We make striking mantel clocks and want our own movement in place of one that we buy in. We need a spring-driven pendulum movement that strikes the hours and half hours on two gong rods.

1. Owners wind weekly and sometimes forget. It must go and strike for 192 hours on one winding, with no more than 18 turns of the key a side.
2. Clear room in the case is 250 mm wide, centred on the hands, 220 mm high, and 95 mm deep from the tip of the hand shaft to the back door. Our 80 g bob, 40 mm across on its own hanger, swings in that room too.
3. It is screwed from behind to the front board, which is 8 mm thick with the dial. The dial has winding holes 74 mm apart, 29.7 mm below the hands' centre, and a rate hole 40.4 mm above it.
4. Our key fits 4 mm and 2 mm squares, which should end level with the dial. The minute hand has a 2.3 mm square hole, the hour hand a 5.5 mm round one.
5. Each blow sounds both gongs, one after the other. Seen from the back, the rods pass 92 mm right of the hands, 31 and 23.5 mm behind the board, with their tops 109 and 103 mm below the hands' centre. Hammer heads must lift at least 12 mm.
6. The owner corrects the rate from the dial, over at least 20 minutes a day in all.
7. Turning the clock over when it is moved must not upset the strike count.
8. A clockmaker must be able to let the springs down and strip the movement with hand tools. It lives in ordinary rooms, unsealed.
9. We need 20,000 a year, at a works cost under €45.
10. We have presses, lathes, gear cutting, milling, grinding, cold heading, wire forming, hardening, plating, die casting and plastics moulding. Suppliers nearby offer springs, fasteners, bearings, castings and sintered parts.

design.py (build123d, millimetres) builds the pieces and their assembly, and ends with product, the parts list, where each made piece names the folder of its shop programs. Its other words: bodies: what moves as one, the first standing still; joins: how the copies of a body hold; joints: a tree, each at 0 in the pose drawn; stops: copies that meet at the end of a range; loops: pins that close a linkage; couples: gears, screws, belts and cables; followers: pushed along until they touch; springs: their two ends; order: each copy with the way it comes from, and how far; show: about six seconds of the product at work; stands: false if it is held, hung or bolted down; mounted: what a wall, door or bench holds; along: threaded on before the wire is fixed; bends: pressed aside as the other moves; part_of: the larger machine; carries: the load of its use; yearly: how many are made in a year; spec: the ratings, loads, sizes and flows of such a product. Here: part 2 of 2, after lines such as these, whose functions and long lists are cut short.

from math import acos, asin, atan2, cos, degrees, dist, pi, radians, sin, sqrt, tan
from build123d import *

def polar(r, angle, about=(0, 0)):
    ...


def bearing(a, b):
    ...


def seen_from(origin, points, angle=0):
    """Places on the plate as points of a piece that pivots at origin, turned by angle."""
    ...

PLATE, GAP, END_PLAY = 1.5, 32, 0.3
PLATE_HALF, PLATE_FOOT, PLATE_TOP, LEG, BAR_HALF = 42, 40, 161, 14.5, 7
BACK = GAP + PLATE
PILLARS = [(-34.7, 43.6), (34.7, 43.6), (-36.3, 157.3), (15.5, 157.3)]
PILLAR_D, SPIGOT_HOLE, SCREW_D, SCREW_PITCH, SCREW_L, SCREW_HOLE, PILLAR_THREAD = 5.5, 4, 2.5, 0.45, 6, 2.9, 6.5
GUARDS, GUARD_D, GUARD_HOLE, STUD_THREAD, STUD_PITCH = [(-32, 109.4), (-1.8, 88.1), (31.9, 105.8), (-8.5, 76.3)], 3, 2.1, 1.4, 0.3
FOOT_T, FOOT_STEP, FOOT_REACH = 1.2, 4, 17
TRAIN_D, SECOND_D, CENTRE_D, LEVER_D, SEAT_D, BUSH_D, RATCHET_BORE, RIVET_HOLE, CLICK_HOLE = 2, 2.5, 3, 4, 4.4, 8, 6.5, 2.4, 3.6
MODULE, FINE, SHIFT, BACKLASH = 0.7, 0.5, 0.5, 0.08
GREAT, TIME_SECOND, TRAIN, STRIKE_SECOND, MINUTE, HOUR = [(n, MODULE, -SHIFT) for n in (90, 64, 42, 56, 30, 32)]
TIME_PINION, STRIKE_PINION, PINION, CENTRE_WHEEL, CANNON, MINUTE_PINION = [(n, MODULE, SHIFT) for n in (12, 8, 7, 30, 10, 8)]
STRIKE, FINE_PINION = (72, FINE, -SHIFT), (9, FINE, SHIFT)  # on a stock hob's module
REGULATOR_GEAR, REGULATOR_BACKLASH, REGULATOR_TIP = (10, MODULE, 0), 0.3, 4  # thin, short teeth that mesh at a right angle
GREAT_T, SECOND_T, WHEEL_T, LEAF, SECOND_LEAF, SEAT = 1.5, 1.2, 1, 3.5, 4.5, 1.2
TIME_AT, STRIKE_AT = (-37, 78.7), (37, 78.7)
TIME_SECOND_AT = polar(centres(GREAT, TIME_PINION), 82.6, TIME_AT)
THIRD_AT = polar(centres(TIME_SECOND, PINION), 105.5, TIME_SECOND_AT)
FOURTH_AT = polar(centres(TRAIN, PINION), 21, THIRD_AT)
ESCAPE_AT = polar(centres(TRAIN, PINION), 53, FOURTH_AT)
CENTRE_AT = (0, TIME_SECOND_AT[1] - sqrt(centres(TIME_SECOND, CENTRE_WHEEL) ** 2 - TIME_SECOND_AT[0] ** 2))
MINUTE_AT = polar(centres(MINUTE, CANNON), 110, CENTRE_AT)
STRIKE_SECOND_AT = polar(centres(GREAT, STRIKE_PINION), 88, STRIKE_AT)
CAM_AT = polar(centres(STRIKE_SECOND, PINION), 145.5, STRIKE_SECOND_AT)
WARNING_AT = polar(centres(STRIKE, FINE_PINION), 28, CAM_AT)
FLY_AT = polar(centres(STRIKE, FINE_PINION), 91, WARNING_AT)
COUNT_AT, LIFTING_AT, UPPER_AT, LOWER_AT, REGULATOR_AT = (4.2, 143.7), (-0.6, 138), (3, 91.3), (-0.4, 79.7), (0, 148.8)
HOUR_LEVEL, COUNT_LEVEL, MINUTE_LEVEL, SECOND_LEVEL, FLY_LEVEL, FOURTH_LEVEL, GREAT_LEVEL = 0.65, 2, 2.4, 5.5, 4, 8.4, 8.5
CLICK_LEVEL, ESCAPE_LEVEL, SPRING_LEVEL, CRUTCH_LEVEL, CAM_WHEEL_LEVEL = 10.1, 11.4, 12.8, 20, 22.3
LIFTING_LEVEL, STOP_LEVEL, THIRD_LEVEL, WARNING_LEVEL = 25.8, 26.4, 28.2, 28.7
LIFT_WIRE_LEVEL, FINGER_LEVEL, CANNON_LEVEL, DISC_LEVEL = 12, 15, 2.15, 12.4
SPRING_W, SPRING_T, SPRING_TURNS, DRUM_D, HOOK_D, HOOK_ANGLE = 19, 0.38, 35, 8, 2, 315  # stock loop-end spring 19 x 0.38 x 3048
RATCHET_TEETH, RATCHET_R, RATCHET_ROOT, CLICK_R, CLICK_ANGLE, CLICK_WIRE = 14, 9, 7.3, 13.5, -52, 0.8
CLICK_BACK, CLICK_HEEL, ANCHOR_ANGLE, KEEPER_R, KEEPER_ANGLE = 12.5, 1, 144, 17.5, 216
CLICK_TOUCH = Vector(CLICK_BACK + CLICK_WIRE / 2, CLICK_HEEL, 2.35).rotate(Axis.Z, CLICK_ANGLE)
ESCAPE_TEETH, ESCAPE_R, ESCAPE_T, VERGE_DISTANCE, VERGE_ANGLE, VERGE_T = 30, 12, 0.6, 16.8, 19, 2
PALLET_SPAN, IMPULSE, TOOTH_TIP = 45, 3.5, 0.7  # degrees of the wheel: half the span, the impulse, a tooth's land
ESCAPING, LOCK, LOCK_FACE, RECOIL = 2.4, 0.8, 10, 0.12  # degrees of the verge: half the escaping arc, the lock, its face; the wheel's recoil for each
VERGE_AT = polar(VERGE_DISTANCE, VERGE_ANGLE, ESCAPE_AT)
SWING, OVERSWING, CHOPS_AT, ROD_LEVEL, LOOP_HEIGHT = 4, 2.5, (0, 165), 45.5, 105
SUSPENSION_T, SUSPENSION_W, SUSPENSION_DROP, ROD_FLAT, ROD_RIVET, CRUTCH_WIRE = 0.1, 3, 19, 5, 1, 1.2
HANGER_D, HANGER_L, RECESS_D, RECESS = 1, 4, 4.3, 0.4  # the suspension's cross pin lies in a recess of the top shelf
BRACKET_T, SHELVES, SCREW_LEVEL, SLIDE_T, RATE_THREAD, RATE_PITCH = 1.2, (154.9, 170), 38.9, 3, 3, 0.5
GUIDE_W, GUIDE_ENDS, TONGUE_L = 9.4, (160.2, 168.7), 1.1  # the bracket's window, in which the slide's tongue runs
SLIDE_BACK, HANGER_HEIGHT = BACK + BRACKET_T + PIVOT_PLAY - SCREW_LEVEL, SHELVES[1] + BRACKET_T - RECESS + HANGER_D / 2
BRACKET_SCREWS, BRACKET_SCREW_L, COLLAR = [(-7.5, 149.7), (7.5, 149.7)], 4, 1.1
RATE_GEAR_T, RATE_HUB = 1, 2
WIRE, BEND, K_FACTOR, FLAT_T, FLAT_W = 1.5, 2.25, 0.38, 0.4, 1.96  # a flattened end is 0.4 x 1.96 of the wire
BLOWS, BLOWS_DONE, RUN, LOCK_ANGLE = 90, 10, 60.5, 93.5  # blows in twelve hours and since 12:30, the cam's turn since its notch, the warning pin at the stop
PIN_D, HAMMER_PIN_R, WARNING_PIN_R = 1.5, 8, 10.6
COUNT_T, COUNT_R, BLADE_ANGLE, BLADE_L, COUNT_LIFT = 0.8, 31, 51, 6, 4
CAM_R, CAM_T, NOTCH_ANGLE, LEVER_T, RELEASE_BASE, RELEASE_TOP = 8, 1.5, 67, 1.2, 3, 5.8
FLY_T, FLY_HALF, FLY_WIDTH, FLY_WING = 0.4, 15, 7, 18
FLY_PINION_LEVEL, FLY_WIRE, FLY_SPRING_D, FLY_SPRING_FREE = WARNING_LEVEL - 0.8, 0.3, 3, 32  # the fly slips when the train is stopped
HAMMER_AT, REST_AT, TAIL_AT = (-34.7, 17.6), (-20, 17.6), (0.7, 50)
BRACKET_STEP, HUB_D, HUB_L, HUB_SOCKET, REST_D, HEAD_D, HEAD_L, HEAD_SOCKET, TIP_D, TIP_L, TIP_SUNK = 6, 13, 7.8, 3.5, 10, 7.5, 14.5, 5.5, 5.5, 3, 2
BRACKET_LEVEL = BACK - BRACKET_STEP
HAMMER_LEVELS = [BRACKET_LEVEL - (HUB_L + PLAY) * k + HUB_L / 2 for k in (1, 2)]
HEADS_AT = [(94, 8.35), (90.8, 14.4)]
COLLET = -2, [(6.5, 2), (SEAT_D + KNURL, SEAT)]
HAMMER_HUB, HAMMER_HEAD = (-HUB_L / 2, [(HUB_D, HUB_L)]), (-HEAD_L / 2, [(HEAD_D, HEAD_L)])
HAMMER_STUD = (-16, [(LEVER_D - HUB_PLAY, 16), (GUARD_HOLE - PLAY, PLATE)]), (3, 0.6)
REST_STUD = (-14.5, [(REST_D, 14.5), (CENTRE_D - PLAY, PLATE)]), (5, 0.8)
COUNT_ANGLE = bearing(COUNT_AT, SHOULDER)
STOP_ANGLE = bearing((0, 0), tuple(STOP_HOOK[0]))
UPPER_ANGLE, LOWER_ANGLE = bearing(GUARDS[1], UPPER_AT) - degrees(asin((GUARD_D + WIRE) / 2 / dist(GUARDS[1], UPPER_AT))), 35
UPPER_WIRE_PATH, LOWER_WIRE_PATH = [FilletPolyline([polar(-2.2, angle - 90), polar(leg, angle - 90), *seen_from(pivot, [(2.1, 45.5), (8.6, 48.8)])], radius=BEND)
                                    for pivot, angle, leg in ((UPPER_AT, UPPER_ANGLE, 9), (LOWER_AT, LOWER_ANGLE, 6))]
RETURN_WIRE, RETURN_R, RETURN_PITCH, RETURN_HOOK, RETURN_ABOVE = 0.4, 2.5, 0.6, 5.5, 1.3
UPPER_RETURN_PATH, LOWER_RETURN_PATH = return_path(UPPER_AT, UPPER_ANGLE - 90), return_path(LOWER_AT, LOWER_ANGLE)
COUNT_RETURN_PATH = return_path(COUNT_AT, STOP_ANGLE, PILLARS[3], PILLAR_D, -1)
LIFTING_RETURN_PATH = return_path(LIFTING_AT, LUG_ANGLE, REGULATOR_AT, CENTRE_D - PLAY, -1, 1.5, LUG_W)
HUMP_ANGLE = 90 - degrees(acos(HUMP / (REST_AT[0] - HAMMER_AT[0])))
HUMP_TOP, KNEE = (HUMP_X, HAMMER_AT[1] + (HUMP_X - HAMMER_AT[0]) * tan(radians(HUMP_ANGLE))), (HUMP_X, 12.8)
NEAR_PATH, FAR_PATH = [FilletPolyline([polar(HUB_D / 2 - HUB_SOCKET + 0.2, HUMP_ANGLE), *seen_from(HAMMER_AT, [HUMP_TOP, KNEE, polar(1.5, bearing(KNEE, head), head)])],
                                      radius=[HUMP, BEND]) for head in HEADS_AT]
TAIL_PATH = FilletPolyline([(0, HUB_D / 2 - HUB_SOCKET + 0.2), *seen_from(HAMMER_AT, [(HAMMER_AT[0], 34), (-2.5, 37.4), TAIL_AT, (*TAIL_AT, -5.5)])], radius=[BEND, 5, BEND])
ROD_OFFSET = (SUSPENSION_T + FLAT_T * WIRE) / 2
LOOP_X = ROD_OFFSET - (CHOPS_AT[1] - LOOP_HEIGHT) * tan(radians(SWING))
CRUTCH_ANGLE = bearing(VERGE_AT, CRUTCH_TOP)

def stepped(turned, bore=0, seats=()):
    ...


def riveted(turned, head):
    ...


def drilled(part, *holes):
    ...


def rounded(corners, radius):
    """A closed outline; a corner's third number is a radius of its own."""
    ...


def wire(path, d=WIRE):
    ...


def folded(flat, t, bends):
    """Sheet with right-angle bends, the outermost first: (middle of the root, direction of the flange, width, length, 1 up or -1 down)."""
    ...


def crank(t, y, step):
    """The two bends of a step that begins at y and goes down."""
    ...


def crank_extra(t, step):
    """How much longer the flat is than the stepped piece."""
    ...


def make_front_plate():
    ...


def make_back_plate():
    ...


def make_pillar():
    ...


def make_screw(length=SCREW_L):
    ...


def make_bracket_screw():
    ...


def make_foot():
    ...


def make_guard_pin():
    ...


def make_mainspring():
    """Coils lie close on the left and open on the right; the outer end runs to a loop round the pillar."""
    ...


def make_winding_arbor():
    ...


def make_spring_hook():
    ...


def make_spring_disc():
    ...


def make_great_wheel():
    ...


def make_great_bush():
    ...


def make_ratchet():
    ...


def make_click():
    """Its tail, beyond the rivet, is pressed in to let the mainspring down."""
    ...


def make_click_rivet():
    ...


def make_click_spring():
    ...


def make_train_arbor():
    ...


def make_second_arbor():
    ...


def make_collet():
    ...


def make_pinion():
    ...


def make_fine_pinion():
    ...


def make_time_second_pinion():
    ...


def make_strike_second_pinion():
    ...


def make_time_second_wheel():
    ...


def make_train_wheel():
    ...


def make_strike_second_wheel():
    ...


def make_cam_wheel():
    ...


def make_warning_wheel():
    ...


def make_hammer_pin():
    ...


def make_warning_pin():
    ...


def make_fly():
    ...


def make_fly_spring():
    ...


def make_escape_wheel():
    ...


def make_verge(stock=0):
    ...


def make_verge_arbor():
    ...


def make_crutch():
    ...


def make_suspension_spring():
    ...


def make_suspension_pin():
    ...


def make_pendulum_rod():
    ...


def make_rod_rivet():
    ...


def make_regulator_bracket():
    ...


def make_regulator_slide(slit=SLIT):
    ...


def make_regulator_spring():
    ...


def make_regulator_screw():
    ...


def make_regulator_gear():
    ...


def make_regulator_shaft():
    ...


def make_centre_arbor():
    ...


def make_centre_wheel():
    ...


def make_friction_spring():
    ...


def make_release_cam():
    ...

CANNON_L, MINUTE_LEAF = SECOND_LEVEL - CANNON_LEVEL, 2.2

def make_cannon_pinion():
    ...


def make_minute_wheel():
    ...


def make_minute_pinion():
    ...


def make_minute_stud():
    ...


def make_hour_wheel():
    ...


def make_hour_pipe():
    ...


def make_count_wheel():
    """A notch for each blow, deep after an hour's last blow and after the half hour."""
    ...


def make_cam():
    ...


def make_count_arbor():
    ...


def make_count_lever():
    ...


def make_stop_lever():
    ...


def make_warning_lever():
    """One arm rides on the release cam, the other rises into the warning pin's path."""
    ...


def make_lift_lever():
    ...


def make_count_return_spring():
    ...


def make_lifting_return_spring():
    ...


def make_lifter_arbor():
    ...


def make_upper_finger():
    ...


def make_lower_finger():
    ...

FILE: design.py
def make_upper_lift_wire():
    return wire(UPPER_WIRE_PATH)


def make_lower_lift_wire():
    return wire(LOWER_WIRE_PATH)


def make_upper_return_spring():
    return wire(UPPER_RETURN_PATH, RETURN_WIRE)


def make_lower_return_spring():
    return wire(LOWER_RETURN_PATH, RETURN_WIRE)


# Hammers

HAMMER_BENDS = crank(PLATE, PLATE_FOOT - PILLARS[0][1], BRACKET_STEP)

def hammer_bracket_flat():
    hub, rest = [p - Vector(0, crank_extra(PLATE, BRACKET_STEP)) for p in seen_from(PILLARS[0], [HAMMER_AT, REST_AT])]
    low, high, end = hub.Y - 5.2, hub.Y + 5.4, rest.X + 5.7
    with BuildSketch() as flat:
        add(rounded([(-6.5, 6.4), (-6.5, low, 5), (end, low, 3), (end, high, 3.5), (6.5, high), (6.5, 6.4)], 1.5))
        for centre, d in (((0, 0), SCREW_HOLE), (hub, GUARD_HOLE), (rest, CENTRE_D)):
            with Locations(centre):
                Circle(d / 2, mode=Mode.SUBTRACT)
    return flat.sketch


def make_hammer_bracket():
    return folded(hammer_bracket_flat(), PLATE, HAMMER_BENDS)


def make_hammer_stud():
    with BuildPart() as part:  # tapped for the screw that keeps the hammers on
        add(riveted(*HAMMER_STUD))
        with Locations((0, 0, HAMMER_STUD[0][0])):
            Cylinder(SCREW_D / 2, 2 * PILLAR_THREAD, mode=Mode.SUBTRACT)
    return part.part


def make_rest_stud():
    return riveted(*REST_STUD)


def make_hammer_hub():
    return drilled(stepped(HAMMER_HUB, LEVER_D), *[(0, angle, WIRE, HUB_D / 2 - HUB_SOCKET) for angle in (HUMP_ANGLE, 90)])


def make_hammer_tail():
    return wire(TAIL_PATH)

def make_near_hammer_wire():
    return wire(NEAR_PATH)


def make_far_hammer_wire():
    return wire(FAR_PATH)


def make_hammer_head():
    with BuildPart() as part:
        add(drilled(stepped(HAMMER_HEAD), (0, 180, WIRE, HEAD_D / 2 - HEAD_SOCKET)))
        with Locations((0, 0, HEAD_L / 2)):
            Hole(TIP_D / 2, TIP_SUNK)
    return part.part


def make_hammer_tip():
    with BuildPart() as part:
        Cylinder(TIP_D / 2, TIP_L, align=(Align.CENTER, Align.CENTER, Align.MIN))
    return part.part


# Assembly

def at(place, level=0, angle=0, over=False):
    """A piece on an arbor's line; over turns its top toward the dial."""
    return Plane.XZ.location * Pos(*place, level) * Rot(0, 0, angle) * Rot(180 * over, 0, 0)


def spot(place, level=0):
    return [place[0], -level, place[1]]

def meshed(place, gear, mate_place, mate, mate_angle):
    """The angle at which a gear stands in mesh with its mate."""
    line = bearing(mate_place, place)
    return line + 180 - (180 - (line - mate_angle) * mate[0]) / gear[0]


# Where each wheel's first spoke points
TIME_TURN, STRIKE_TURN, TIME_SECOND_TURN, THIRD_TURN, FOURTH_TURN, STRIKE_SECOND_TURN, CAM_TURN = 180, 20, 20, 143, -12, -5, 100
WARNING_TURN = LOCK_ANGLE - RUN * STRIKE[0] / FINE_PINION[0]
ESCAPE_TURN = VERGE_ANGLE - PALLET_SPAN - IMPULSE / 2 - RECOIL * (SWING - ESCAPING + LOCK)
CENTRE_TURN, MINUTE_TURN, HOUR_TURN = 12, 0, 0
POWER = [(TIME_AT, TIME_TURN, bearing(TIME_AT, PILLARS[0]) + 90), (STRIKE_AT, STRIKE_TURN, bearing(STRIKE_AT, PILLARS[1]) + 90)]
PENDULUM = at(CHOPS_AT, ROD_LEVEL, -SWING)
HEADS = [at(head, level, bearing(KNEE, head)) * Rot(90, 0, 0) for head, level in zip(HEADS_AT, HAMMER_LEVELS)]
RATE_SCREW_AT = spot((0, SHELVES[0] + BRACKET_T), SCREW_LEVEL)
RATE_R = REGULATOR_GEAR[0] * MODULE / 2

if __name__ == "__main__":
    pillar, screw, bracket_screw, foot, guard_pin, collet = make_pillar(), make_screw(), make_bracket_screw(), make_foot(), make_guard_pin(), make_collet()
    mainspring, winding_arbor, hook, great_wheel, bush = make_mainspring(), make_winding_arbor(), make_spring_hook(), make_great_wheel(), make_great_bush()
    ratchet, click, click_rivet, click_spring, disc = make_ratchet(), make_click(), make_click_rivet(), make_click_spring(), make_spring_disc()
    train_arbor, second_arbor, train_pinion, fine_pinion, train_wheel = make_train_arbor(), make_second_arbor(), make_pinion(), make_fine_pinion(), make_train_wheel()
    lifter_arbor, hub, tail, head, tip, rate_gear = make_lifter_arbor(), make_hammer_hub(), make_hammer_tail(), make_hammer_head(), make_hammer_tip(), make_regulator_gear()
    assembly = Compound(children=[
        at((0, 0), -PLATE) * make_front_plate(),  # Front plate-1
        at((0, 0), GAP) * make_back_plate(),  # Back plate-1
        *[at(p) * pillar for p in PILLARS],  # Pillar
        *[at(p, -PLATE - FOOT_T, a) * foot for p, a in zip(PILLARS, (-90, 90, 180, 180))],  # Foot
        *[at(p, -PLATE - FOOT_T, 30, True) * screw for p in PILLARS],  # Screw
        *[at(p, BACK + t, 50) * screw for p, t in zip(PILLARS, (PLATE, 0, 0, 0))],  # Screw
        *[at(p, BACK + BRACKET_T, 50) * bracket_screw for p in BRACKET_SCREWS],  # Bracket screw
        *[at(p, GAP) * guard_pin for p in GUARDS],  # Guard pin
        *[at(p, SPRING_LEVEL, a) * mainspring for p, _, a in POWER],  # Mainspring
        *[at(p, 0, a) * winding_arbor for p, _, a in POWER],  # Winding arbor
        *[at(p, SPRING_LEVEL + SPRING_W / 2, a + HOOK_ANGLE) * Rot(0, 90, 0) * hook for p, _, a in POWER],  # Spring hook
        *[at(p, DISC_LEVEL) * disc for p, _, _ in POWER],  # Spring disc
        *[at(p, GREAT_LEVEL, a) * great_wheel for p, a, _ in POWER],  # Great wheel
        *[at(p) * bush for p, _, _ in POWER],  # Great bush
        *[at(p, CLICK_LEVEL, a + CLICK_ANGLE - 0.6) * ratchet for p, a, _ in POWER],  # Ratchet
        *[at(polar(CLICK_R, a, p), CLICK_LEVEL, a) * click for p, a, _ in POWER],  # Click
        *[at(polar(CLICK_R, a, p), GREAT_LEVEL + GREAT_T, 0, True) * click_rivet for p, a, _ in POWER],  # Click rivet
        *[at(polar(KEEPER_R, a + KEEPER_ANGLE, p), GREAT_LEVEL + GREAT_T, 0, True) * click_rivet for p, a, _ in POWER],  # Click rivet
        *[at(p, GREAT_LEVEL, a) * click_spring for p, a, _ in POWER],  # Click spring
        *[at(p) * second_arbor for p in (TIME_SECOND_AT, STRIKE_SECOND_AT)],  # Second arbor
        *[at(p) * train_arbor for p in (THIRD_AT, FOURTH_AT, ESCAPE_AT, CAM_AT, WARNING_AT, FLY_AT, LIFTING_AT)],  # Train arbor
        at(TIME_SECOND_AT, SECOND_LEVEL + SEAT + SECOND_LEAF, meshed(TIME_SECOND_AT, TIME_PINION, TIME_AT, GREAT, TIME_TURN), True) * make_time_second_pinion(),  # Time second pinion-1
        at(TIME_SECOND_AT, SECOND_LEVEL, TIME_SECOND_TURN) * make_time_second_wheel(),  # Time second wheel-1
        at(THIRD_AT, SECOND_LEVEL - 1.2, meshed(THIRD_AT, PINION, TIME_SECOND_AT, TIME_SECOND, TIME_SECOND_TURN)) * train_pinion,  # Pinion-1
        at(THIRD_AT, THIRD_LEVEL, THIRD_TURN) * train_wheel,  # Train wheel-1
        at(FOURTH_AT, THIRD_LEVEL - 1.2, meshed(FOURTH_AT, PINION, THIRD_AT, TRAIN, THIRD_TURN)) * train_pinion,  # Pinion-2
        at(FOURTH_AT, FOURTH_LEVEL, FOURTH_TURN) * train_wheel,  # Train wheel-2
        at(ESCAPE_AT, FOURTH_LEVEL - 1.2, meshed(ESCAPE_AT, PINION, FOURTH_AT, TRAIN, FOURTH_TURN)) * train_pinion,  # Pinion-3
        at(ESCAPE_AT, ESCAPE_LEVEL, ESCAPE_TURN) * make_escape_wheel(),  # Escape wheel-1
        at(THIRD_AT, THIRD_LEVEL) * collet,  # Collet-1
        at(FOURTH_AT, FOURTH_LEVEL + WHEEL_T, 0, True) * collet,  # Collet-2
        at(ESCAPE_AT, ESCAPE_LEVEL + ESCAPE_T, 0, True) * collet,  # Collet-3
        *[at(p, level) * collet for p, level in ((CAM_AT, CAM_WHEEL_LEVEL), (WARNING_AT, WARNING_LEVEL))],  # Collet
        at(FLY_AT, FLY_LEVEL + COLLET[0], 0, True) * collet,  # Collet-6
        at(VERGE_AT, 0, CRUTCH_ANGLE) * make_verge_arbor(),  # Verge arbor-1
        at(VERGE_AT, ESCAPE_LEVEL + (ESCAPE_T - VERGE_T) / 2, VERGE_ANGLE - SWING) * make_verge(),  # Verge-1
        at(VERGE_AT) * make_crutch(),  # Crutch-1
        PENDULUM * Rot(0, 90, 0) * Pos(0, 0, -SUSPENSION_T / 2) * make_suspension_spring(),  # Suspension spring-1
        at((-HANGER_L / 2, HANGER_HEIGHT), ROD_LEVEL) * Rot(0, 90, 0) * make_suspension_pin(),  # Suspension pin-1
        PENDULUM * Pos(ROD_OFFSET, -SUSPENSION_DROP) * make_pendulum_rod(),  # Pendulum rod-1
        PENDULUM * Pos(-SUSPENSION_T / 2, -SUSPENSION_DROP) * Rot(0, -90, 0) * make_rod_rivet(),  # Rod rivet-1
        at(REGULATOR_AT, BACK) * make_regulator_bracket(),  # Regulator bracket-1
        Pos(0, -SCREW_LEVEL, CHOPS_AT[1] - SLIDE_T / 2) * Rot(0, 0, 180) * make_regulator_slide(),  # Regulator slide-1
        Pos(*RATE_SCREW_AT) * make_regulator_screw(),  # Regulator screw-1
        Pos(*RATE_SCREW_AT) * make_regulator_spring(),  # Regulator spring-1
        at(REGULATOR_AT) * make_regulator_shaft(),  # Regulator shaft-1
        at(REGULATOR_AT, SCREW_LEVEL - RATE_R - RATE_GEAR_T / 2, 90) * rate_gear,  # Regulator gear-1
        Pos(0, -SCREW_LEVEL, REGULATOR_AT[1] + RATE_R - RATE_GEAR_T / 2) * rate_gear,  # Regulator gear-2
        at(CENTRE_AT, 0, CENTRE_TURN) * make_centre_arbor(),  # Centre arbor-1
        at(CENTRE_AT, SECOND_LEVEL, meshed(CENTRE_AT, CENTRE_WHEEL, TIME_SECOND_AT, TIME_SECOND, TIME_SECOND_TURN)) * make_centre_wheel(),  # Centre wheel-1
        at(CENTRE_AT, SECOND_LEVEL + SECOND_T) * make_friction_spring(),  # Friction spring-1
        at(CENTRE_AT, LIFTING_LEVEL, CENTRE_TURN) * make_release_cam(),  # Release cam-1
        at(CENTRE_AT, CANNON_LEVEL, meshed(CENTRE_AT, CANNON, MINUTE_AT, MINUTE, MINUTE_TURN)) * make_cannon_pinion(),  # Cannon pinion-1
        at(MINUTE_AT, MINUTE_LEVEL, MINUTE_TURN) * make_minute_wheel(),  # Minute wheel-1
        at(MINUTE_AT, MINUTE_LEVEL - MINUTE_LEAF, meshed(MINUTE_AT, MINUTE_PINION, CENTRE_AT, HOUR, HOUR_TURN)) * make_minute_pinion(),  # Minute pinion-1
        at(MINUTE_AT, 0, 0, True) * make_minute_stud(),  # Minute stud-1
        at(CENTRE_AT, HOUR_LEVEL, HOUR_TURN) * make_hour_wheel(),  # Hour wheel-1
        at(CENTRE_AT) * make_hour_pipe(),  # Hour pipe-1
        at(STRIKE_AT, COUNT_LEVEL - COUNT_T / 2, BLADE_ANGLE + (360 * BLOWS_DONE + RUN) / BLOWS) * make_count_wheel(),  # Count wheel-1
        at(STRIKE_SECOND_AT, SECOND_LEVEL + SEAT + SECOND_LEAF, meshed(STRIKE_SECOND_AT, STRIKE_PINION, STRIKE_AT, GREAT, STRIKE_TURN), True) * make_strike_second_pinion(),  # Strike second pinion-1
        at(STRIKE_SECOND_AT, SECOND_LEVEL, STRIKE_SECOND_TURN) * make_strike_second_wheel(),  # Strike second wheel-1
        at(CAM_AT, SECOND_LEVEL - 1.2, meshed(CAM_AT, PINION, STRIKE_SECOND_AT, STRIKE_SECOND, STRIKE_SECOND_TURN)) * train_pinion,  # Pinion-4
        at(CAM_AT, COUNT_LEVEL - CAM_T / 2, NOTCH_ANGLE + RUN) * make_cam(),  # Cam-1
        at(CAM_AT, CAM_WHEEL_LEVEL, CAM_TURN) * make_cam_wheel(),  # Cam wheel-1
        at(polar(HAMMER_PIN_R, CAM_TURN, CAM_AT), CAM_WHEEL_LEVEL + WHEEL_T, 0, True) * make_hammer_pin(),  # Hammer pin-1
        at(WARNING_AT, CAM_WHEEL_LEVEL - 1.2, meshed(WARNING_AT, FINE_PINION, CAM_AT, STRIKE, CAM_TURN)) * fine_pinion,  # Fine pinion-1
        at(WARNING_AT, WARNING_LEVEL, WARNING_TURN) * make_warning_wheel(),  # Warning wheel-1
        at(polar(WARNING_PIN_R, WARNING_TURN, WARNING_AT), WARNING_LEVEL) * make_warning_pin(),  # Warning pin-1
        at(FLY_AT, FLY_PINION_LEVEL, meshed(FLY_AT, FINE_PINION, WARNING_AT, STRIKE, WARNING_TURN)) * fine_pinion,  # Fine pinion-2
        at(FLY_AT, FLY_LEVEL, 5) * make_fly(),  # Fly-1
        at(FLY_AT, FLY_LEVEL + FLY_T) * make_fly_spring(),  # Fly spring-1
        at(COUNT_AT) * make_count_arbor(),  # Count arbor-1
        at(COUNT_AT, COUNT_LEVEL) * make_count_lever(),  # Count lever-1
        at(COUNT_AT, STOP_LEVEL) * make_stop_lever(),  # Stop lever-1
        at(LIFTING_AT, LIFTING_LEVEL) * make_warning_lever(),  # Warning lever-1
        at(LIFTING_AT, COUNT_LEVEL - CAM_T / 2) * make_lift_lever(),  # Lift lever-1
        at(COUNT_AT, STOP_LEVEL) * make_count_return_spring(),  # Count return spring-1
        at(LIFTING_AT, STOP_LEVEL) * make_lifting_return_spring(),  # Lifting return spring-1
        at(UPPER_AT, GAP, UPPER_ANGLE, True) * lifter_arbor,  # Lifter arbor-1
        at(UPPER_AT, GAP - FINGER_LEVEL) * make_upper_finger(),  # Upper finger-1
        at(UPPER_AT, GAP - LIFT_WIRE_LEVEL) * make_upper_lift_wire(),  # Upper lift wire-1
        at(LOWER_AT, 0, LOWER_ANGLE) * lifter_arbor,  # Lifter arbor-2
        at(LOWER_AT, FINGER_LEVEL) * make_lower_finger(),  # Lower finger-1
        at(LOWER_AT, LIFT_WIRE_LEVEL) * make_lower_lift_wire(),  # Lower lift wire-1
        at(UPPER_AT, GAP - LIFT_WIRE_LEVEL) * make_upper_return_spring(),  # Upper return spring-1
        at(LOWER_AT, FINGER_LEVEL) * make_lower_return_spring(),  # Lower return spring-1
        at(PILLARS[0], BACK) * make_hammer_bracket(),  # Hammer bracket-1
        at(HAMMER_AT, BRACKET_LEVEL) * make_hammer_stud(),  # Hammer stud-1
        at(HAMMER_AT, BRACKET_LEVEL + HAMMER_STUD[0][0], 50, True) * bracket_screw,  # Bracket screw-3
        at(REST_AT, BRACKET_LEVEL) * make_rest_stud(),  # Rest stud-1
        *[at(HAMMER_AT, level) * hub for level in HAMMER_LEVELS],  # Hammer hub
        *[at(HAMMER_AT, level) * tail for level in HAMMER_LEVELS],  # Hammer tail
        at(HAMMER_AT, HAMMER_LEVELS[0]) * make_near_hammer_wire(),  # Near hammer wire-1
        at(HAMMER_AT, HAMMER_LEVELS[1]) * make_far_hammer_wire(),  # Far hammer wire-1
        *[place * head for place in HEADS],  # Hammer head
        *[place * Pos(0, 0, HEAD_L / 2 - TIP_SUNK) * tip for place in HEADS],  # Hammer tip
    ])

SHEET, ROD, RIVET_STEEL, STRIP, WIRE_STEEL = "brass C260", "brass C360", "cold-heading steel C10C", "steel DC01", "steel C45"
MADE = [
    (SHEET, "brass", "Front plate, Back plate, Hammer bracket, Regulator bracket, Regulator slide, Great wheel, Ratchet, Click, Time second wheel, Train wheel, "
     "Escape wheel, Strike second wheel, Cam wheel, Warning wheel, Count wheel, Centre wheel, Minute wheel, Hour wheel, Cam, Release cam"),
    (ROD, "brass", "Great bush, Collet, Cannon pinion, Minute pinion, Hour pipe, Regulator gear, Hammer hub, Hammer head"),
    ("alloy steel 42CrMo4", "steel", "Train arbor, Second arbor, Centre arbor, Winding arbor"),
    ("alloy steel 42CrMo4", "steel", "Pinion, Fine pinion, Time second pinion, Strike second pinion"),  # toughened bar, cut as sold
    (RIVET_STEEL, "steel", "Pillar, Verge arbor, Count arbor, Lifter arbor, Regulator shaft, Regulator screw, Guard pin, Click rivet, Minute stud, Hammer stud, Rest stud, "
     "Spring hook, Warning pin"),
    (STRIP, "zinc steel", "Foot"),
    (STRIP, "blackened steel", "Fly, Warning lever, Lift lever, Spring disc"),
    ("steel C45", "steel", "Verge"),
    (WIRE_STEEL, "blackened steel", "Count lever, Stop lever, Upper finger, Lower finger, Upper lift wire, Lower lift wire, Hammer tail, Near hammer wire, Far hammer wire"),
    (WIRE_STEEL, "steel", "Crutch, Pendulum rod"),
    ("spring steel", "blackened steel", "Click spring, Friction spring, Fly spring, Suspension spring, Regulator spring"),
    ("phosphor bronze", "phosphor bronze", "Upper return spring, Lower return spring, Count return spring, Lifting return spring"),
    ("leather", "leather", "Hammer tip")]
PIECES = {name: {"folder": name.lower().replace(" ", "_"), "material": material, "finish": finish} for material, finish, names in MADE for name in names.split(", ")}

for name, length in (("Screw", SCREW_L), ("Bracket screw", BRACKET_SCREW_L)):
    PIECES[name] = {"bought": f"ISO 1580 slotted pan head screw M2.5 x {length}", "material": "steel", "finish": "steel",
                    "threads": [{"male": True, "d": SCREW_D, "pitch": SCREW_PITCH, "from": [0, 0, 0], "to": [0, 0, -length]}]}
PIECES |= {"Mainspring": {"bought": "loop-end clock mainspring 19 x 0.38 x 3048", "material": "spring steel", "finish": "blackened steel", "flexible": True},
           "Hammer pin": {"bought": "ISO2338 1.5x10"}, "Suspension pin": {"bought": "ISO2338 1x4"}, "Rod rivet": {"bought": "RIVET 1x0.7"}}
for name in ("Guard pin", "Click rivet", "Hammer stud", "Rest stud", "Warning pin", "Regulator slide"):
    PIECES[name]["set"] = True
for name in ("Click spring", "Suspension spring", "Upper return spring", "Lower return spring", "Count return spring", "Lifting return spring"):
    PIECES[name]["flexible"] = True
PIECES["Minute stud"]["threads"] = [{"male": True, "d": STUD_THREAD, "pitch": STUD_PITCH, "from": [0, 0, 0], "to": [0, 0, PLATE + 0.5]}]
PIECES["Regulator screw"]["threads"] = [{"male": True, "d": RATE_THREAD, "pitch": RATE_PITCH, "from": [0, 0, 0], "to": [0, 0, 15.5]}]
PIECES["Regulator slide"]["threads"] = [{"male": False, "d": RATE_THREAD, "pitch": RATE_PITCH, "from": [0, 0, 0], "to": [0, 0, SLIDE_T]}]

REAR, DIAL, UP, DOWN = [0, -1, 0], [0, 1, 0], [0, 0, 1], [0, 0, -1]


def way(angle):
    return spot(polar(1, angle))

# Pinions, collets and cams are pressed on in a fixture that sets their level and angle.
# Each turning body: its place, its first piece, and the pieces fixed to it as (piece, on which, how, from where).
# A crimp is a wire pushed into a hole and staked there with a punch, and then bent to its final setting
ARBORS = {
    "time second": (TIME_SECOND_AT, "Second arbor-1", [("Time second pinion-1", 0, "press", DIAL), ("Time second wheel-1", 1, "press", DIAL)]),
    "third": (THIRD_AT, "Train arbor-1", [("Pinion-1", 0, "press", DIAL), ("Collet-1", 0, "press", REAR), ("Train wheel-1", 2, "press", REAR)]),
    "fourth": (FOURTH_AT, "Train arbor-2", [("Pinion-2", 0, "press", REAR), ("Collet-2", 0, "press", DIAL), ("Train wheel-2", 2, "press", DIAL)]),
    "escape": (ESCAPE_AT, "Train arbor-3", [("Collet-3", 0, "press", DIAL), ("Escape wheel-1", 1, "press", DIAL), ("Pinion-3", 0, "press", DIAL)]),
    "verge": (VERGE_AT, "Verge arbor-1", [("Verge-1", 0, "press", DIAL)]),
    "minute": (MINUTE_AT, "Minute pinion-1", [("Minute wheel-1", 0, "press", REAR)]),
    "hour": (CENTRE_AT, "Hour pipe-1", [("Hour wheel-1", 0, "press", REAR)]),
    "strike second": (STRIKE_SECOND_AT, "Second arbor-2", [("Strike second pinion-1", 0, "press", DIAL), ("Strike second wheel-1", 1, "press", DIAL)]),
    "cam": (CAM_AT, "Train arbor-4", [("Collet-4", 0, "press", REAR), ("Cam wheel-1", 1, "press", REAR), ("Hammer pin-1", 2, "press", DIAL),
                                      ("Pinion-4", 0, "press", DIAL), ("Cam-1", 0, "press", DIAL)]),
    "warning": (WARNING_AT, "Train arbor-5", [("Fine pinion-1", 0, "press", REAR), ("Collet-5", 0, "press", REAR), ("Warning wheel-1", 2, "press", REAR), ("Warning pin-1", 3, "stake", DIAL)]),
    "fly": (FLY_AT, "Train arbor-6", [("Collet-6", 0, "press", DIAL)]),
    "count": (COUNT_AT, "Count arbor-1", [("Count lever-1", 0, "crimp", way(COUNT_ANGLE)), ("Stop lever-1", 0, "crimp", way(STOP_ANGLE))]),
    "lifting": (LIFTING_AT, "Train arbor-7", [("Warning lever-1", 0, "press", REAR), ("Lift lever-1", 0, "press", DIAL)]),
    "upper lifter": (UPPER_AT, "Lifter arbor-1", [("Upper finger-1", 0, "crimp", way(UPPER_ANGLE)), ("Upper lift wire-1", 0, "crimp", way(UPPER_ANGLE - 90))]),
    "lower lifter": (LOWER_AT, "Lifter arbor-2", [("Lower finger-1", 0, "crimp", way(LOWER_ANGLE)), ("Lower lift wire-1", 0, "crimp", way(LOWER_ANGLE - 90))]),
    "time great": (TIME_AT, "Great bush-1", [("Great wheel-1", 0, "press", REAR)]),
    "strike great": (STRIKE_AT, "Great bush-2", [("Great wheel-2", 0, "press", REAR), ("Count wheel-1", 0, "press", DIAL)]),
    **{f"{side} winding": (place, f"Winding arbor-{k}", [(f"Ratchet-{k}", 0, "press", DIAL), (f"Spring hook-{k}", 0, "press", way(angle + HOOK_ANGLE))])
       for k, side, (place, _, angle) in zip((1, 2), ("time", "strike"), POWER)},
    **{f"{side.lower()} hammer": (HAMMER_AT, f"Hammer hub-{k}", [(f"Hammer tail-{k}", 0, "crimp", UP), (f"{side} hammer wire-1", 0, "crimp", way(HUMP_ANGLE)),
                                                                 (f"Hammer head-{k}", 2, "crimp", way(bearing(KNEE, place))), (f"Hammer tip-{k}", 3, "glue", way(bearing(KNEE, place) - 90))])
       for k, side, place in zip((1, 2), ("Near", "Far"), HEADS_AT)}}
BODIES = {name: [first] + [f[0] for f in fixed] for name, (_, first, fixed) in ARBORS.items()}
JOINS = [[piece, BODIES[name][on], how] for name, (_, _, fixed) in ARBORS.items() for piece, on, how, _ in fixed]
for name, more in (("verge", ["Crutch-1"]), ("fly", ["Fly spring-1", "Fine pinion-2"]), ("time winding", ["Spring disc-1"]), ("strike winding", ["Spring disc-2"]),
                   ("time great", ["Click rivet-1", "Click rivet-3", "Click spring-1"]), ("strike great", ["Click rivet-2", "Click rivet-4", "Click spring-2"])):
    BODIES[name] += more


def put(names, side=REAR, travel=70):
    return {"put": names.split(", "), "from": side, "travel": travel}


def group(name, *more, before=()):
    _, first, fixed = ARBORS[name]
    return {"group": name, "steps": [{"put": [first]}, *before] + [put(piece, side, 45) for piece, _, _, side in fixed] + list(more)}


def slid(name, angle, travel):
    """A group that is slid in between its neighbours, and then dropped into its pivot hole."""
    return {"put": ["@" + name], "path": [[0, -1.6, 0], spot(polar(travel, angle)), [0, -70, 0]]}


def hinge(name, place, on="frame", level=GAP / 2, **more):
    return {"name": name, "type": "hinge", "on": on, "moves": name, "at": spot(place, level), "axis": REAR, **more}


def geared(follows, drive, follower, driver, follower_gear, driver_gear):
    return {"follows": follows, "drive": drive, "ratio": -driver_gear[0] / follower_gear[0], "between": [follower, driver]}


SLIDE_RANGE = [GUIDE_ENDS[0] - CHOPS_AT[1] + SLIDE_T / 2, GUIDE_ENDS[1] - CHOPS_AT[1] - SLIDE_T / 2]
LOCKED, WARNED = 3 * 360 - RUN, 3 * 360 - RUN + 24  # the cam's turn until the stop lever holds the train, and until the warning lever does
BEAT, SPRING_TORQUE, BOB_WEIGHT = 0.39, 1.3, 0.8  # seconds, N m that the winding work is rated for, N
product = {
    "name": "Eight-day time-and-strike mantel clock movement", "yearly": 20000, "pieces": PIECES,
    "bodies": {"frame": [], **BODIES, "time click": ["Click-1"], "strike click": ["Click-2"], "centre wheel": ["Centre wheel-1"], "vane": ["Fly-1"],
               "hands": ["Centre arbor-1", "Cannon pinion-1", "Release cam-1", "Friction spring-1"], "pendulum": ["Pendulum rod-1", "Rod rivet-1", "Suspension spring-1"],
               "regulator": ["Regulator shaft-1", "Regulator gear-1"], "regulator screw": ["Regulator screw-1", "Regulator gear-2"], "slide": ["Regulator slide-1"]},
    "joins": JOINS + [["Crutch-1", "Verge arbor-1", "crimp"], ["Suspension pin-1", "Suspension spring-1", "press"], ["Fine pinion-2", "Train arbor-6", "press"],
                      *[[f"Pillar-{k}", "Front plate-1", "press"] for k in (1, 2, 3, 4)], ["Cannon pinion-1", "Centre arbor-1", "press"],
                      ["Release cam-1", "Centre arbor-1", "press"], ["Regulator gear-1", "Regulator shaft-1", "press"], ["Regulator gear-2", "Regulator screw-1", "press"],
                      ["Hammer stud-1", "Hammer bracket-1", "stake"], ["Rest stud-1", "Hammer bracket-1", "stake"],
                      *[[f"Guard pin-{k}", "Back plate-1", "stake"] for k in (1, 2, 3, 4)],
                      *[[part, f"Great wheel-{k}", how] for k in (1, 2)
                        for part, how in ((f"Click rivet-{k}", "stake"), (f"Click rivet-{k + 2}", "stake"), (f"Click spring-{k}", "crimp"))]],
    "joints": [*[hinge(name, ARBORS[name][0]) for name in ("time second", "third", "fourth", "escape", "strike second", "cam", "warning", "fly")],
               hinge("time great", TIME_AT, level=5), hinge("strike great", STRIKE_AT, level=5),
               # The clicks let the key turn one way only, and a mainspring is tight after some twenty turns
               hinge("time winding", TIME_AT, "time great", 5), hinge("strike winding", STRIKE_AT, "strike great", 5),
               # The ranges of the clicks, levers and hammers are their working travel with a margin; a finger can lift them further
               *[hinge(f"{side} click", polar(CLICK_R, angle, place), f"{side} great", CLICK_LEVEL + 0.7, range=[-1, 14]) for side, (place, angle, _) in zip(("time", "strike"), POWER)],
               hinge("pendulum", CHOPS_AT, level=ROD_LEVEL, range=[-OVERSWING, 2 * SWING + OVERSWING], flexes="Suspension spring-1", holds_by="load"),
               hinge("verge", VERGE_AT, range=[-OVERSWING - 0.3, 2 * SWING + OVERSWING + 0.5]),
               # The hands are set forward only: turned back, the release cam's step meets the warning lever
               hinge("centre wheel", CENTRE_AT, level=6), hinge("hands", CENTRE_AT, "centre wheel", 6, holds_by=["Friction spring-1", "Centre wheel-1"]),
               hinge("vane", FLY_AT, "fly", FLY_LEVEL, holds_by=["Fly spring-1", "Fly-1"]), hinge("minute", MINUTE_AT, level=2), hinge("hour", CENTRE_AT, level=-1),
               hinge("lifting", LIFTING_AT, range=[-0.5, 6]), hinge("count", COUNT_AT, range=[-COUNT_LIFT, 2.5]),
               hinge("upper lifter", UPPER_AT, range=[-8, 0]), hinge("lower lifter", LOWER_AT, range=[-10, 0]),
               *[hinge(f"{side} hammer", HAMMER_AT, level=level, range=[0, 20]) for side, level in zip(("near", "far"), HAMMER_LEVELS)],
               hinge("regulator", REGULATOR_AT, range=[-360 * z / RATE_PITCH for z in SLIDE_RANGE[::-1]]),
               {"name": "regulator screw", "type": "hinge", "on": "frame", "moves": "regulator screw", "at": RATE_SCREW_AT, "axis": UP},
               {"name": "slide", "type": "slide", "on": "frame", "moves": "slide", "at": spot(CHOPS_AT, SCREW_LEVEL), "axis": UP, "range": SLIDE_RANGE}],
    "stops": [*[{"joint": "slide", "at": z, "between": ["Regulator slide-1", "Regulator bracket-1"]} for z in SLIDE_RANGE],
              *[{"joint": f"{side.lower()} hammer", "at": 0, "between": [f"{side} hammer wire-1", "Rest stud-1"]} for side in ("Near", "Far")],
              {"joint": "upper lifter", "at": 0, "between": ["Upper finger-1", "Guard pin-2"]}, {"joint": "lower lifter", "at": 0, "between": ["Lower finger-1", "Lifter arbor-1"]}],
    "couples": [geared("fourth", "escape", "Train wheel-2", "Pinion-3", TRAIN, PINION), geared("third", "fourth", "Train wheel-1", "Pinion-2", TRAIN, PINION),
                geared("time second", "third", "Time second wheel-1", "Pinion-1", TIME_SECOND, PINION),
                geared("time great", "time second", "Great wheel-1", "Time second pinion-1", GREAT, TIME_PINION),
                geared("centre wheel", "time second", "Centre wheel-1", "Time second wheel-1", CENTRE_WHEEL, TIME_SECOND),
                geared("minute", "hands", "Minute wheel-1", "Cannon pinion-1", MINUTE, CANNON), geared("hour", "minute", "Hour wheel-1", "Minute pinion-1", HOUR, MINUTE_PINION),
                geared("strike second", "strike great", "Strike second pinion-1", "Great wheel-2", STRIKE_PINION, GREAT),
                geared("cam", "strike second", "Pinion-4", "Strike second wheel-1", PINION, STRIKE_SECOND),
                geared("warning", "cam", "Fine pinion-1", "Cam wheel-1", FINE_PINION, STRIKE), geared("fly", "warning", "Fine pinion-2", "Warning wheel-1", FINE_PINION, STRIKE),
                {"follows": "regulator screw", "drive": "regulator", "ratio": 1, "between": ["Regulator gear-2", "Regulator gear-1"]},
                {"follows": "slide", "drive": "regulator screw", "ratio": -RATE_PITCH / 360, "between": ["Regulator slide-1", "Regulator screw-1"]}],
    "loops": [{"type": "slot", "between": ["pendulum", "verge"], "at": spot((LOOP_X, LOOP_HEIGHT), ROD_LEVEL), "axis": REAR, "along": way(90 - SWING)}],
    "followers": [{"joint": "escape", "between": ["Escape wheel-1", "Verge-1"], "toward": 1, "runs_on": 360 / ESCAPE_TEETH},
                  {"joint": "time click", "between": ["Click-1", "Ratchet-1"], "toward": -1}, {"joint": "strike click", "between": ["Click-2", "Ratchet-2"], "toward": -1},
                  {"joint": "lifting", "between": ["Warning lever-1", "Release cam-1"], "toward": -1},
                  {"joint": "count", "between": ["Count lever-1", "Cam-1", "Count wheel-1", "Lift lever-1"], "toward": -1},
                  {"joint": "upper lifter", "between": ["Upper finger-1", "Hammer pin-1"], "toward": 1}, {"joint": "lower lifter", "between": ["Lower finger-1", "Hammer pin-1"], "toward": 1},
                  {"joint": "near hammer", "between": ["Hammer tail-1", "Upper lift wire-1"], "toward": -1}, {"joint": "far hammer", "between": ["Hammer tail-2", "Lower lift wire-1"], "toward": -1}],
    "bends": [["Click spring-1", "Click-1"], ["Click spring-2", "Click-2"]],
    "springs": [{"copy": f"Mainspring-{k}", "from": ["frame", spot(pillar, SPRING_LEVEL + SPRING_W / 2)],
                 "to": [f"{side} winding", spot(polar(DRUM_D / 2, angle + HOOK_ANGLE, place), SPRING_LEVEL + SPRING_W / 2)]}
                for k, side, pillar, (place, _, angle) in zip((1, 2), ("time", "strike"), PILLARS, POWER)]
    + [{"copy": f"Click spring-{k}", "from": [f"{side} great", spot(polar(CLICK_R, angle + ANCHOR_ANGLE, place), GREAT_LEVEL)],
        "to": [f"{side} click", (at(place, GREAT_LEVEL, angle) * Pos(CLICK_TOUCH)).position]}
       for k, side, (place, angle, _) in zip((1, 2), ("time", "strike"), POWER)]
    + [{"copy": f"{side} return spring-1", "from": ["frame", (place * Pos(path @ 0)).position], "to": [body, (place * Pos(path @ 1)).position]}
       for side, body, place, path in (("Upper", "upper lifter", at(UPPER_AT, GAP - LIFT_WIRE_LEVEL), UPPER_RETURN_PATH), ("Lower", "lower lifter", at(LOWER_AT, FINGER_LEVEL), LOWER_RETURN_PATH),
                                       ("Count", "count", at(COUNT_AT, STOP_LEVEL), COUNT_RETURN_PATH), ("Lifting", "lifting", at(LIFTING_AT, STOP_LEVEL), LIFTING_RETURN_PATH))]
    + [{"copy": "Regulator spring-1", "from": ["frame", RATE_SCREW_AT], "to": ["slide", spot((0, CHOPS_AT[1] - SLIDE_T / 2), SCREW_LEVEL)]}],
    # The mainsprings go in wound up in clamps, and their eyes and the return springs' hooks are sprung into place
    "order": [{"put": ["Front plate-1"]}, group("hour"), put("@hour"), group("minute"), put("@minute"), put("Minute stud-1"),
              put("Pillar-1, Pillar-2, Pillar-3, Pillar-4"), put("Foot-1, Foot-2, Foot-3, Foot-4", DIAL), put("Screw-1, Screw-2, Screw-3, Screw-4", DIAL),
              group("time second"), put("@time second"),
              {"group": "centre", "steps": [{"put": ["Centre arbor-1"]}, put("Cannon pinion-1"), put("Centre wheel-1"), put("Friction spring-1"), put("Release cam-1")]}, put("@centre"),
              group("third"), put("@third"), group("fourth"), slid("fourth", 21, 14), group("escape"), put("@escape"), group("verge"), put("@verge"),
              *[group(f"{side} great", put(f"Click-{k}"), put(f"Click rivet-{k}"), put(f"Click spring-{k}"), put(f"Click rivet-{k + 2}")) for k, side in ((1, "time"), (2, "strike"))],
              put("@time great"), put("@strike great"), group("strike second"), slid("strike second", 88, 19),
              group("lower lifter", put("Lower return spring-1")), put("@lower lifter"), group("upper lifter", put("Upper return spring-1")), put("@upper lifter"),
              group("cam"), slid("cam", 145.5, 8), group("lifting", put("Lifting return spring-1")), slid("lifting", 125, 6), group("count", put("Count return spring-1")), slid("count", 15, 60),
              group("warning"), put("@warning"), group("fly", put("Fly-1"), put("Fly spring-1"), put("Fine pinion-2")), slid("fly", 91, 30),
              *[group(f"{side} winding", before=[put(f"Spring disc-{k}")]) for k, side in ((1, "time"), (2, "strike"))], put("@time winding"), put("@strike winding"),
              put("Regulator shaft-1"), put("Mainspring-1, Mainspring-2"),
              {"group": "back", "steps": [{"put": ["Back plate-1"]}, put("Guard pin-1, Guard pin-2, Guard pin-3, Guard pin-4", DIAL)]}, put("@back"), put("Screw-6, Screw-7, Screw-8"),
              group("near hammer"), group("far hammer"),
              {"group": "hammers", "steps": [{"put": ["Hammer bracket-1"]}, put("Rest stud-1, Hammer stud-1", DIAL), put("@near hammer", DIAL), put("@far hammer", DIAL), put("Bracket screw-3", DIAL)]},
              put("@hammers"), put("Screw-5"), put("Regulator gear-1"),
              {"group": "regulator", "steps": [{"put": ["Regulator bracket-1"]}, put("Regulator slide-1"), put("Regulator spring-1"), put("Regulator screw-1", UP), put("Regulator gear-2", DOWN)]},
              put("@regulator", UP), put("Bracket screw-1, Bracket screw-2"), put("Crutch-1", way(CRUTCH_ANGLE), 100),
              {"group": "pendulum", "steps": [{"put": ["Pendulum rod-1"]}, put("Suspension spring-1", way(180 - SWING), 10), put("Rod rivet-1", way(-SWING), 10), put("Suspension pin-1", way(0), 10)]},
              # To take it off: lift the pin out of its recess, draw the spring out of the chops, lower it, and unhook the rod from the crutch
              {"put": ["@pendulum"], "path": [spot(polar(0.6, 90 - SWING)), [0, -4.8, 0], spot(polar(32, -90 - SWING)), [0, 9.2, 0], [-10, 0, 0], [0, -40, 0]]}],
    "show": [*[{"move": {"pendulum": 2 * SWING * (k % 2), "strike great": LOCKED * k / 10 / BLOWS}, "seconds": BEAT, "steady": True} for k in range(1, 11)],
             {"move": {"hands": 160}, "seconds": 0.6}, {"move": {"strike great": WARNED / BLOWS}, "seconds": 0.2}, {"move": {"hands": 180}, "seconds": 0.3},
             *[{"move": {"pendulum": 2 * SWING * (k % 2), "strike great": (WARNED + 84 * k) / BLOWS}, "seconds": BEAT, "steady": True} for k in range(1, 5)]],
    "spec": {"size": [None, None, 181], "run_hours": 192,
             "loads": [{"joint": f"{side} winding", "newton_metres": SPRING_TORQUE} for side in ("time", "strike")]},
    "carries": [{"on": ["Pendulum rod-1"], "newtons": BOB_WEIGHT}],
    "stands": False, "mounted": ["Foot-1", "Foot-2", "Foot-3", "Foot-4"], "part_of": "mantel clock"}
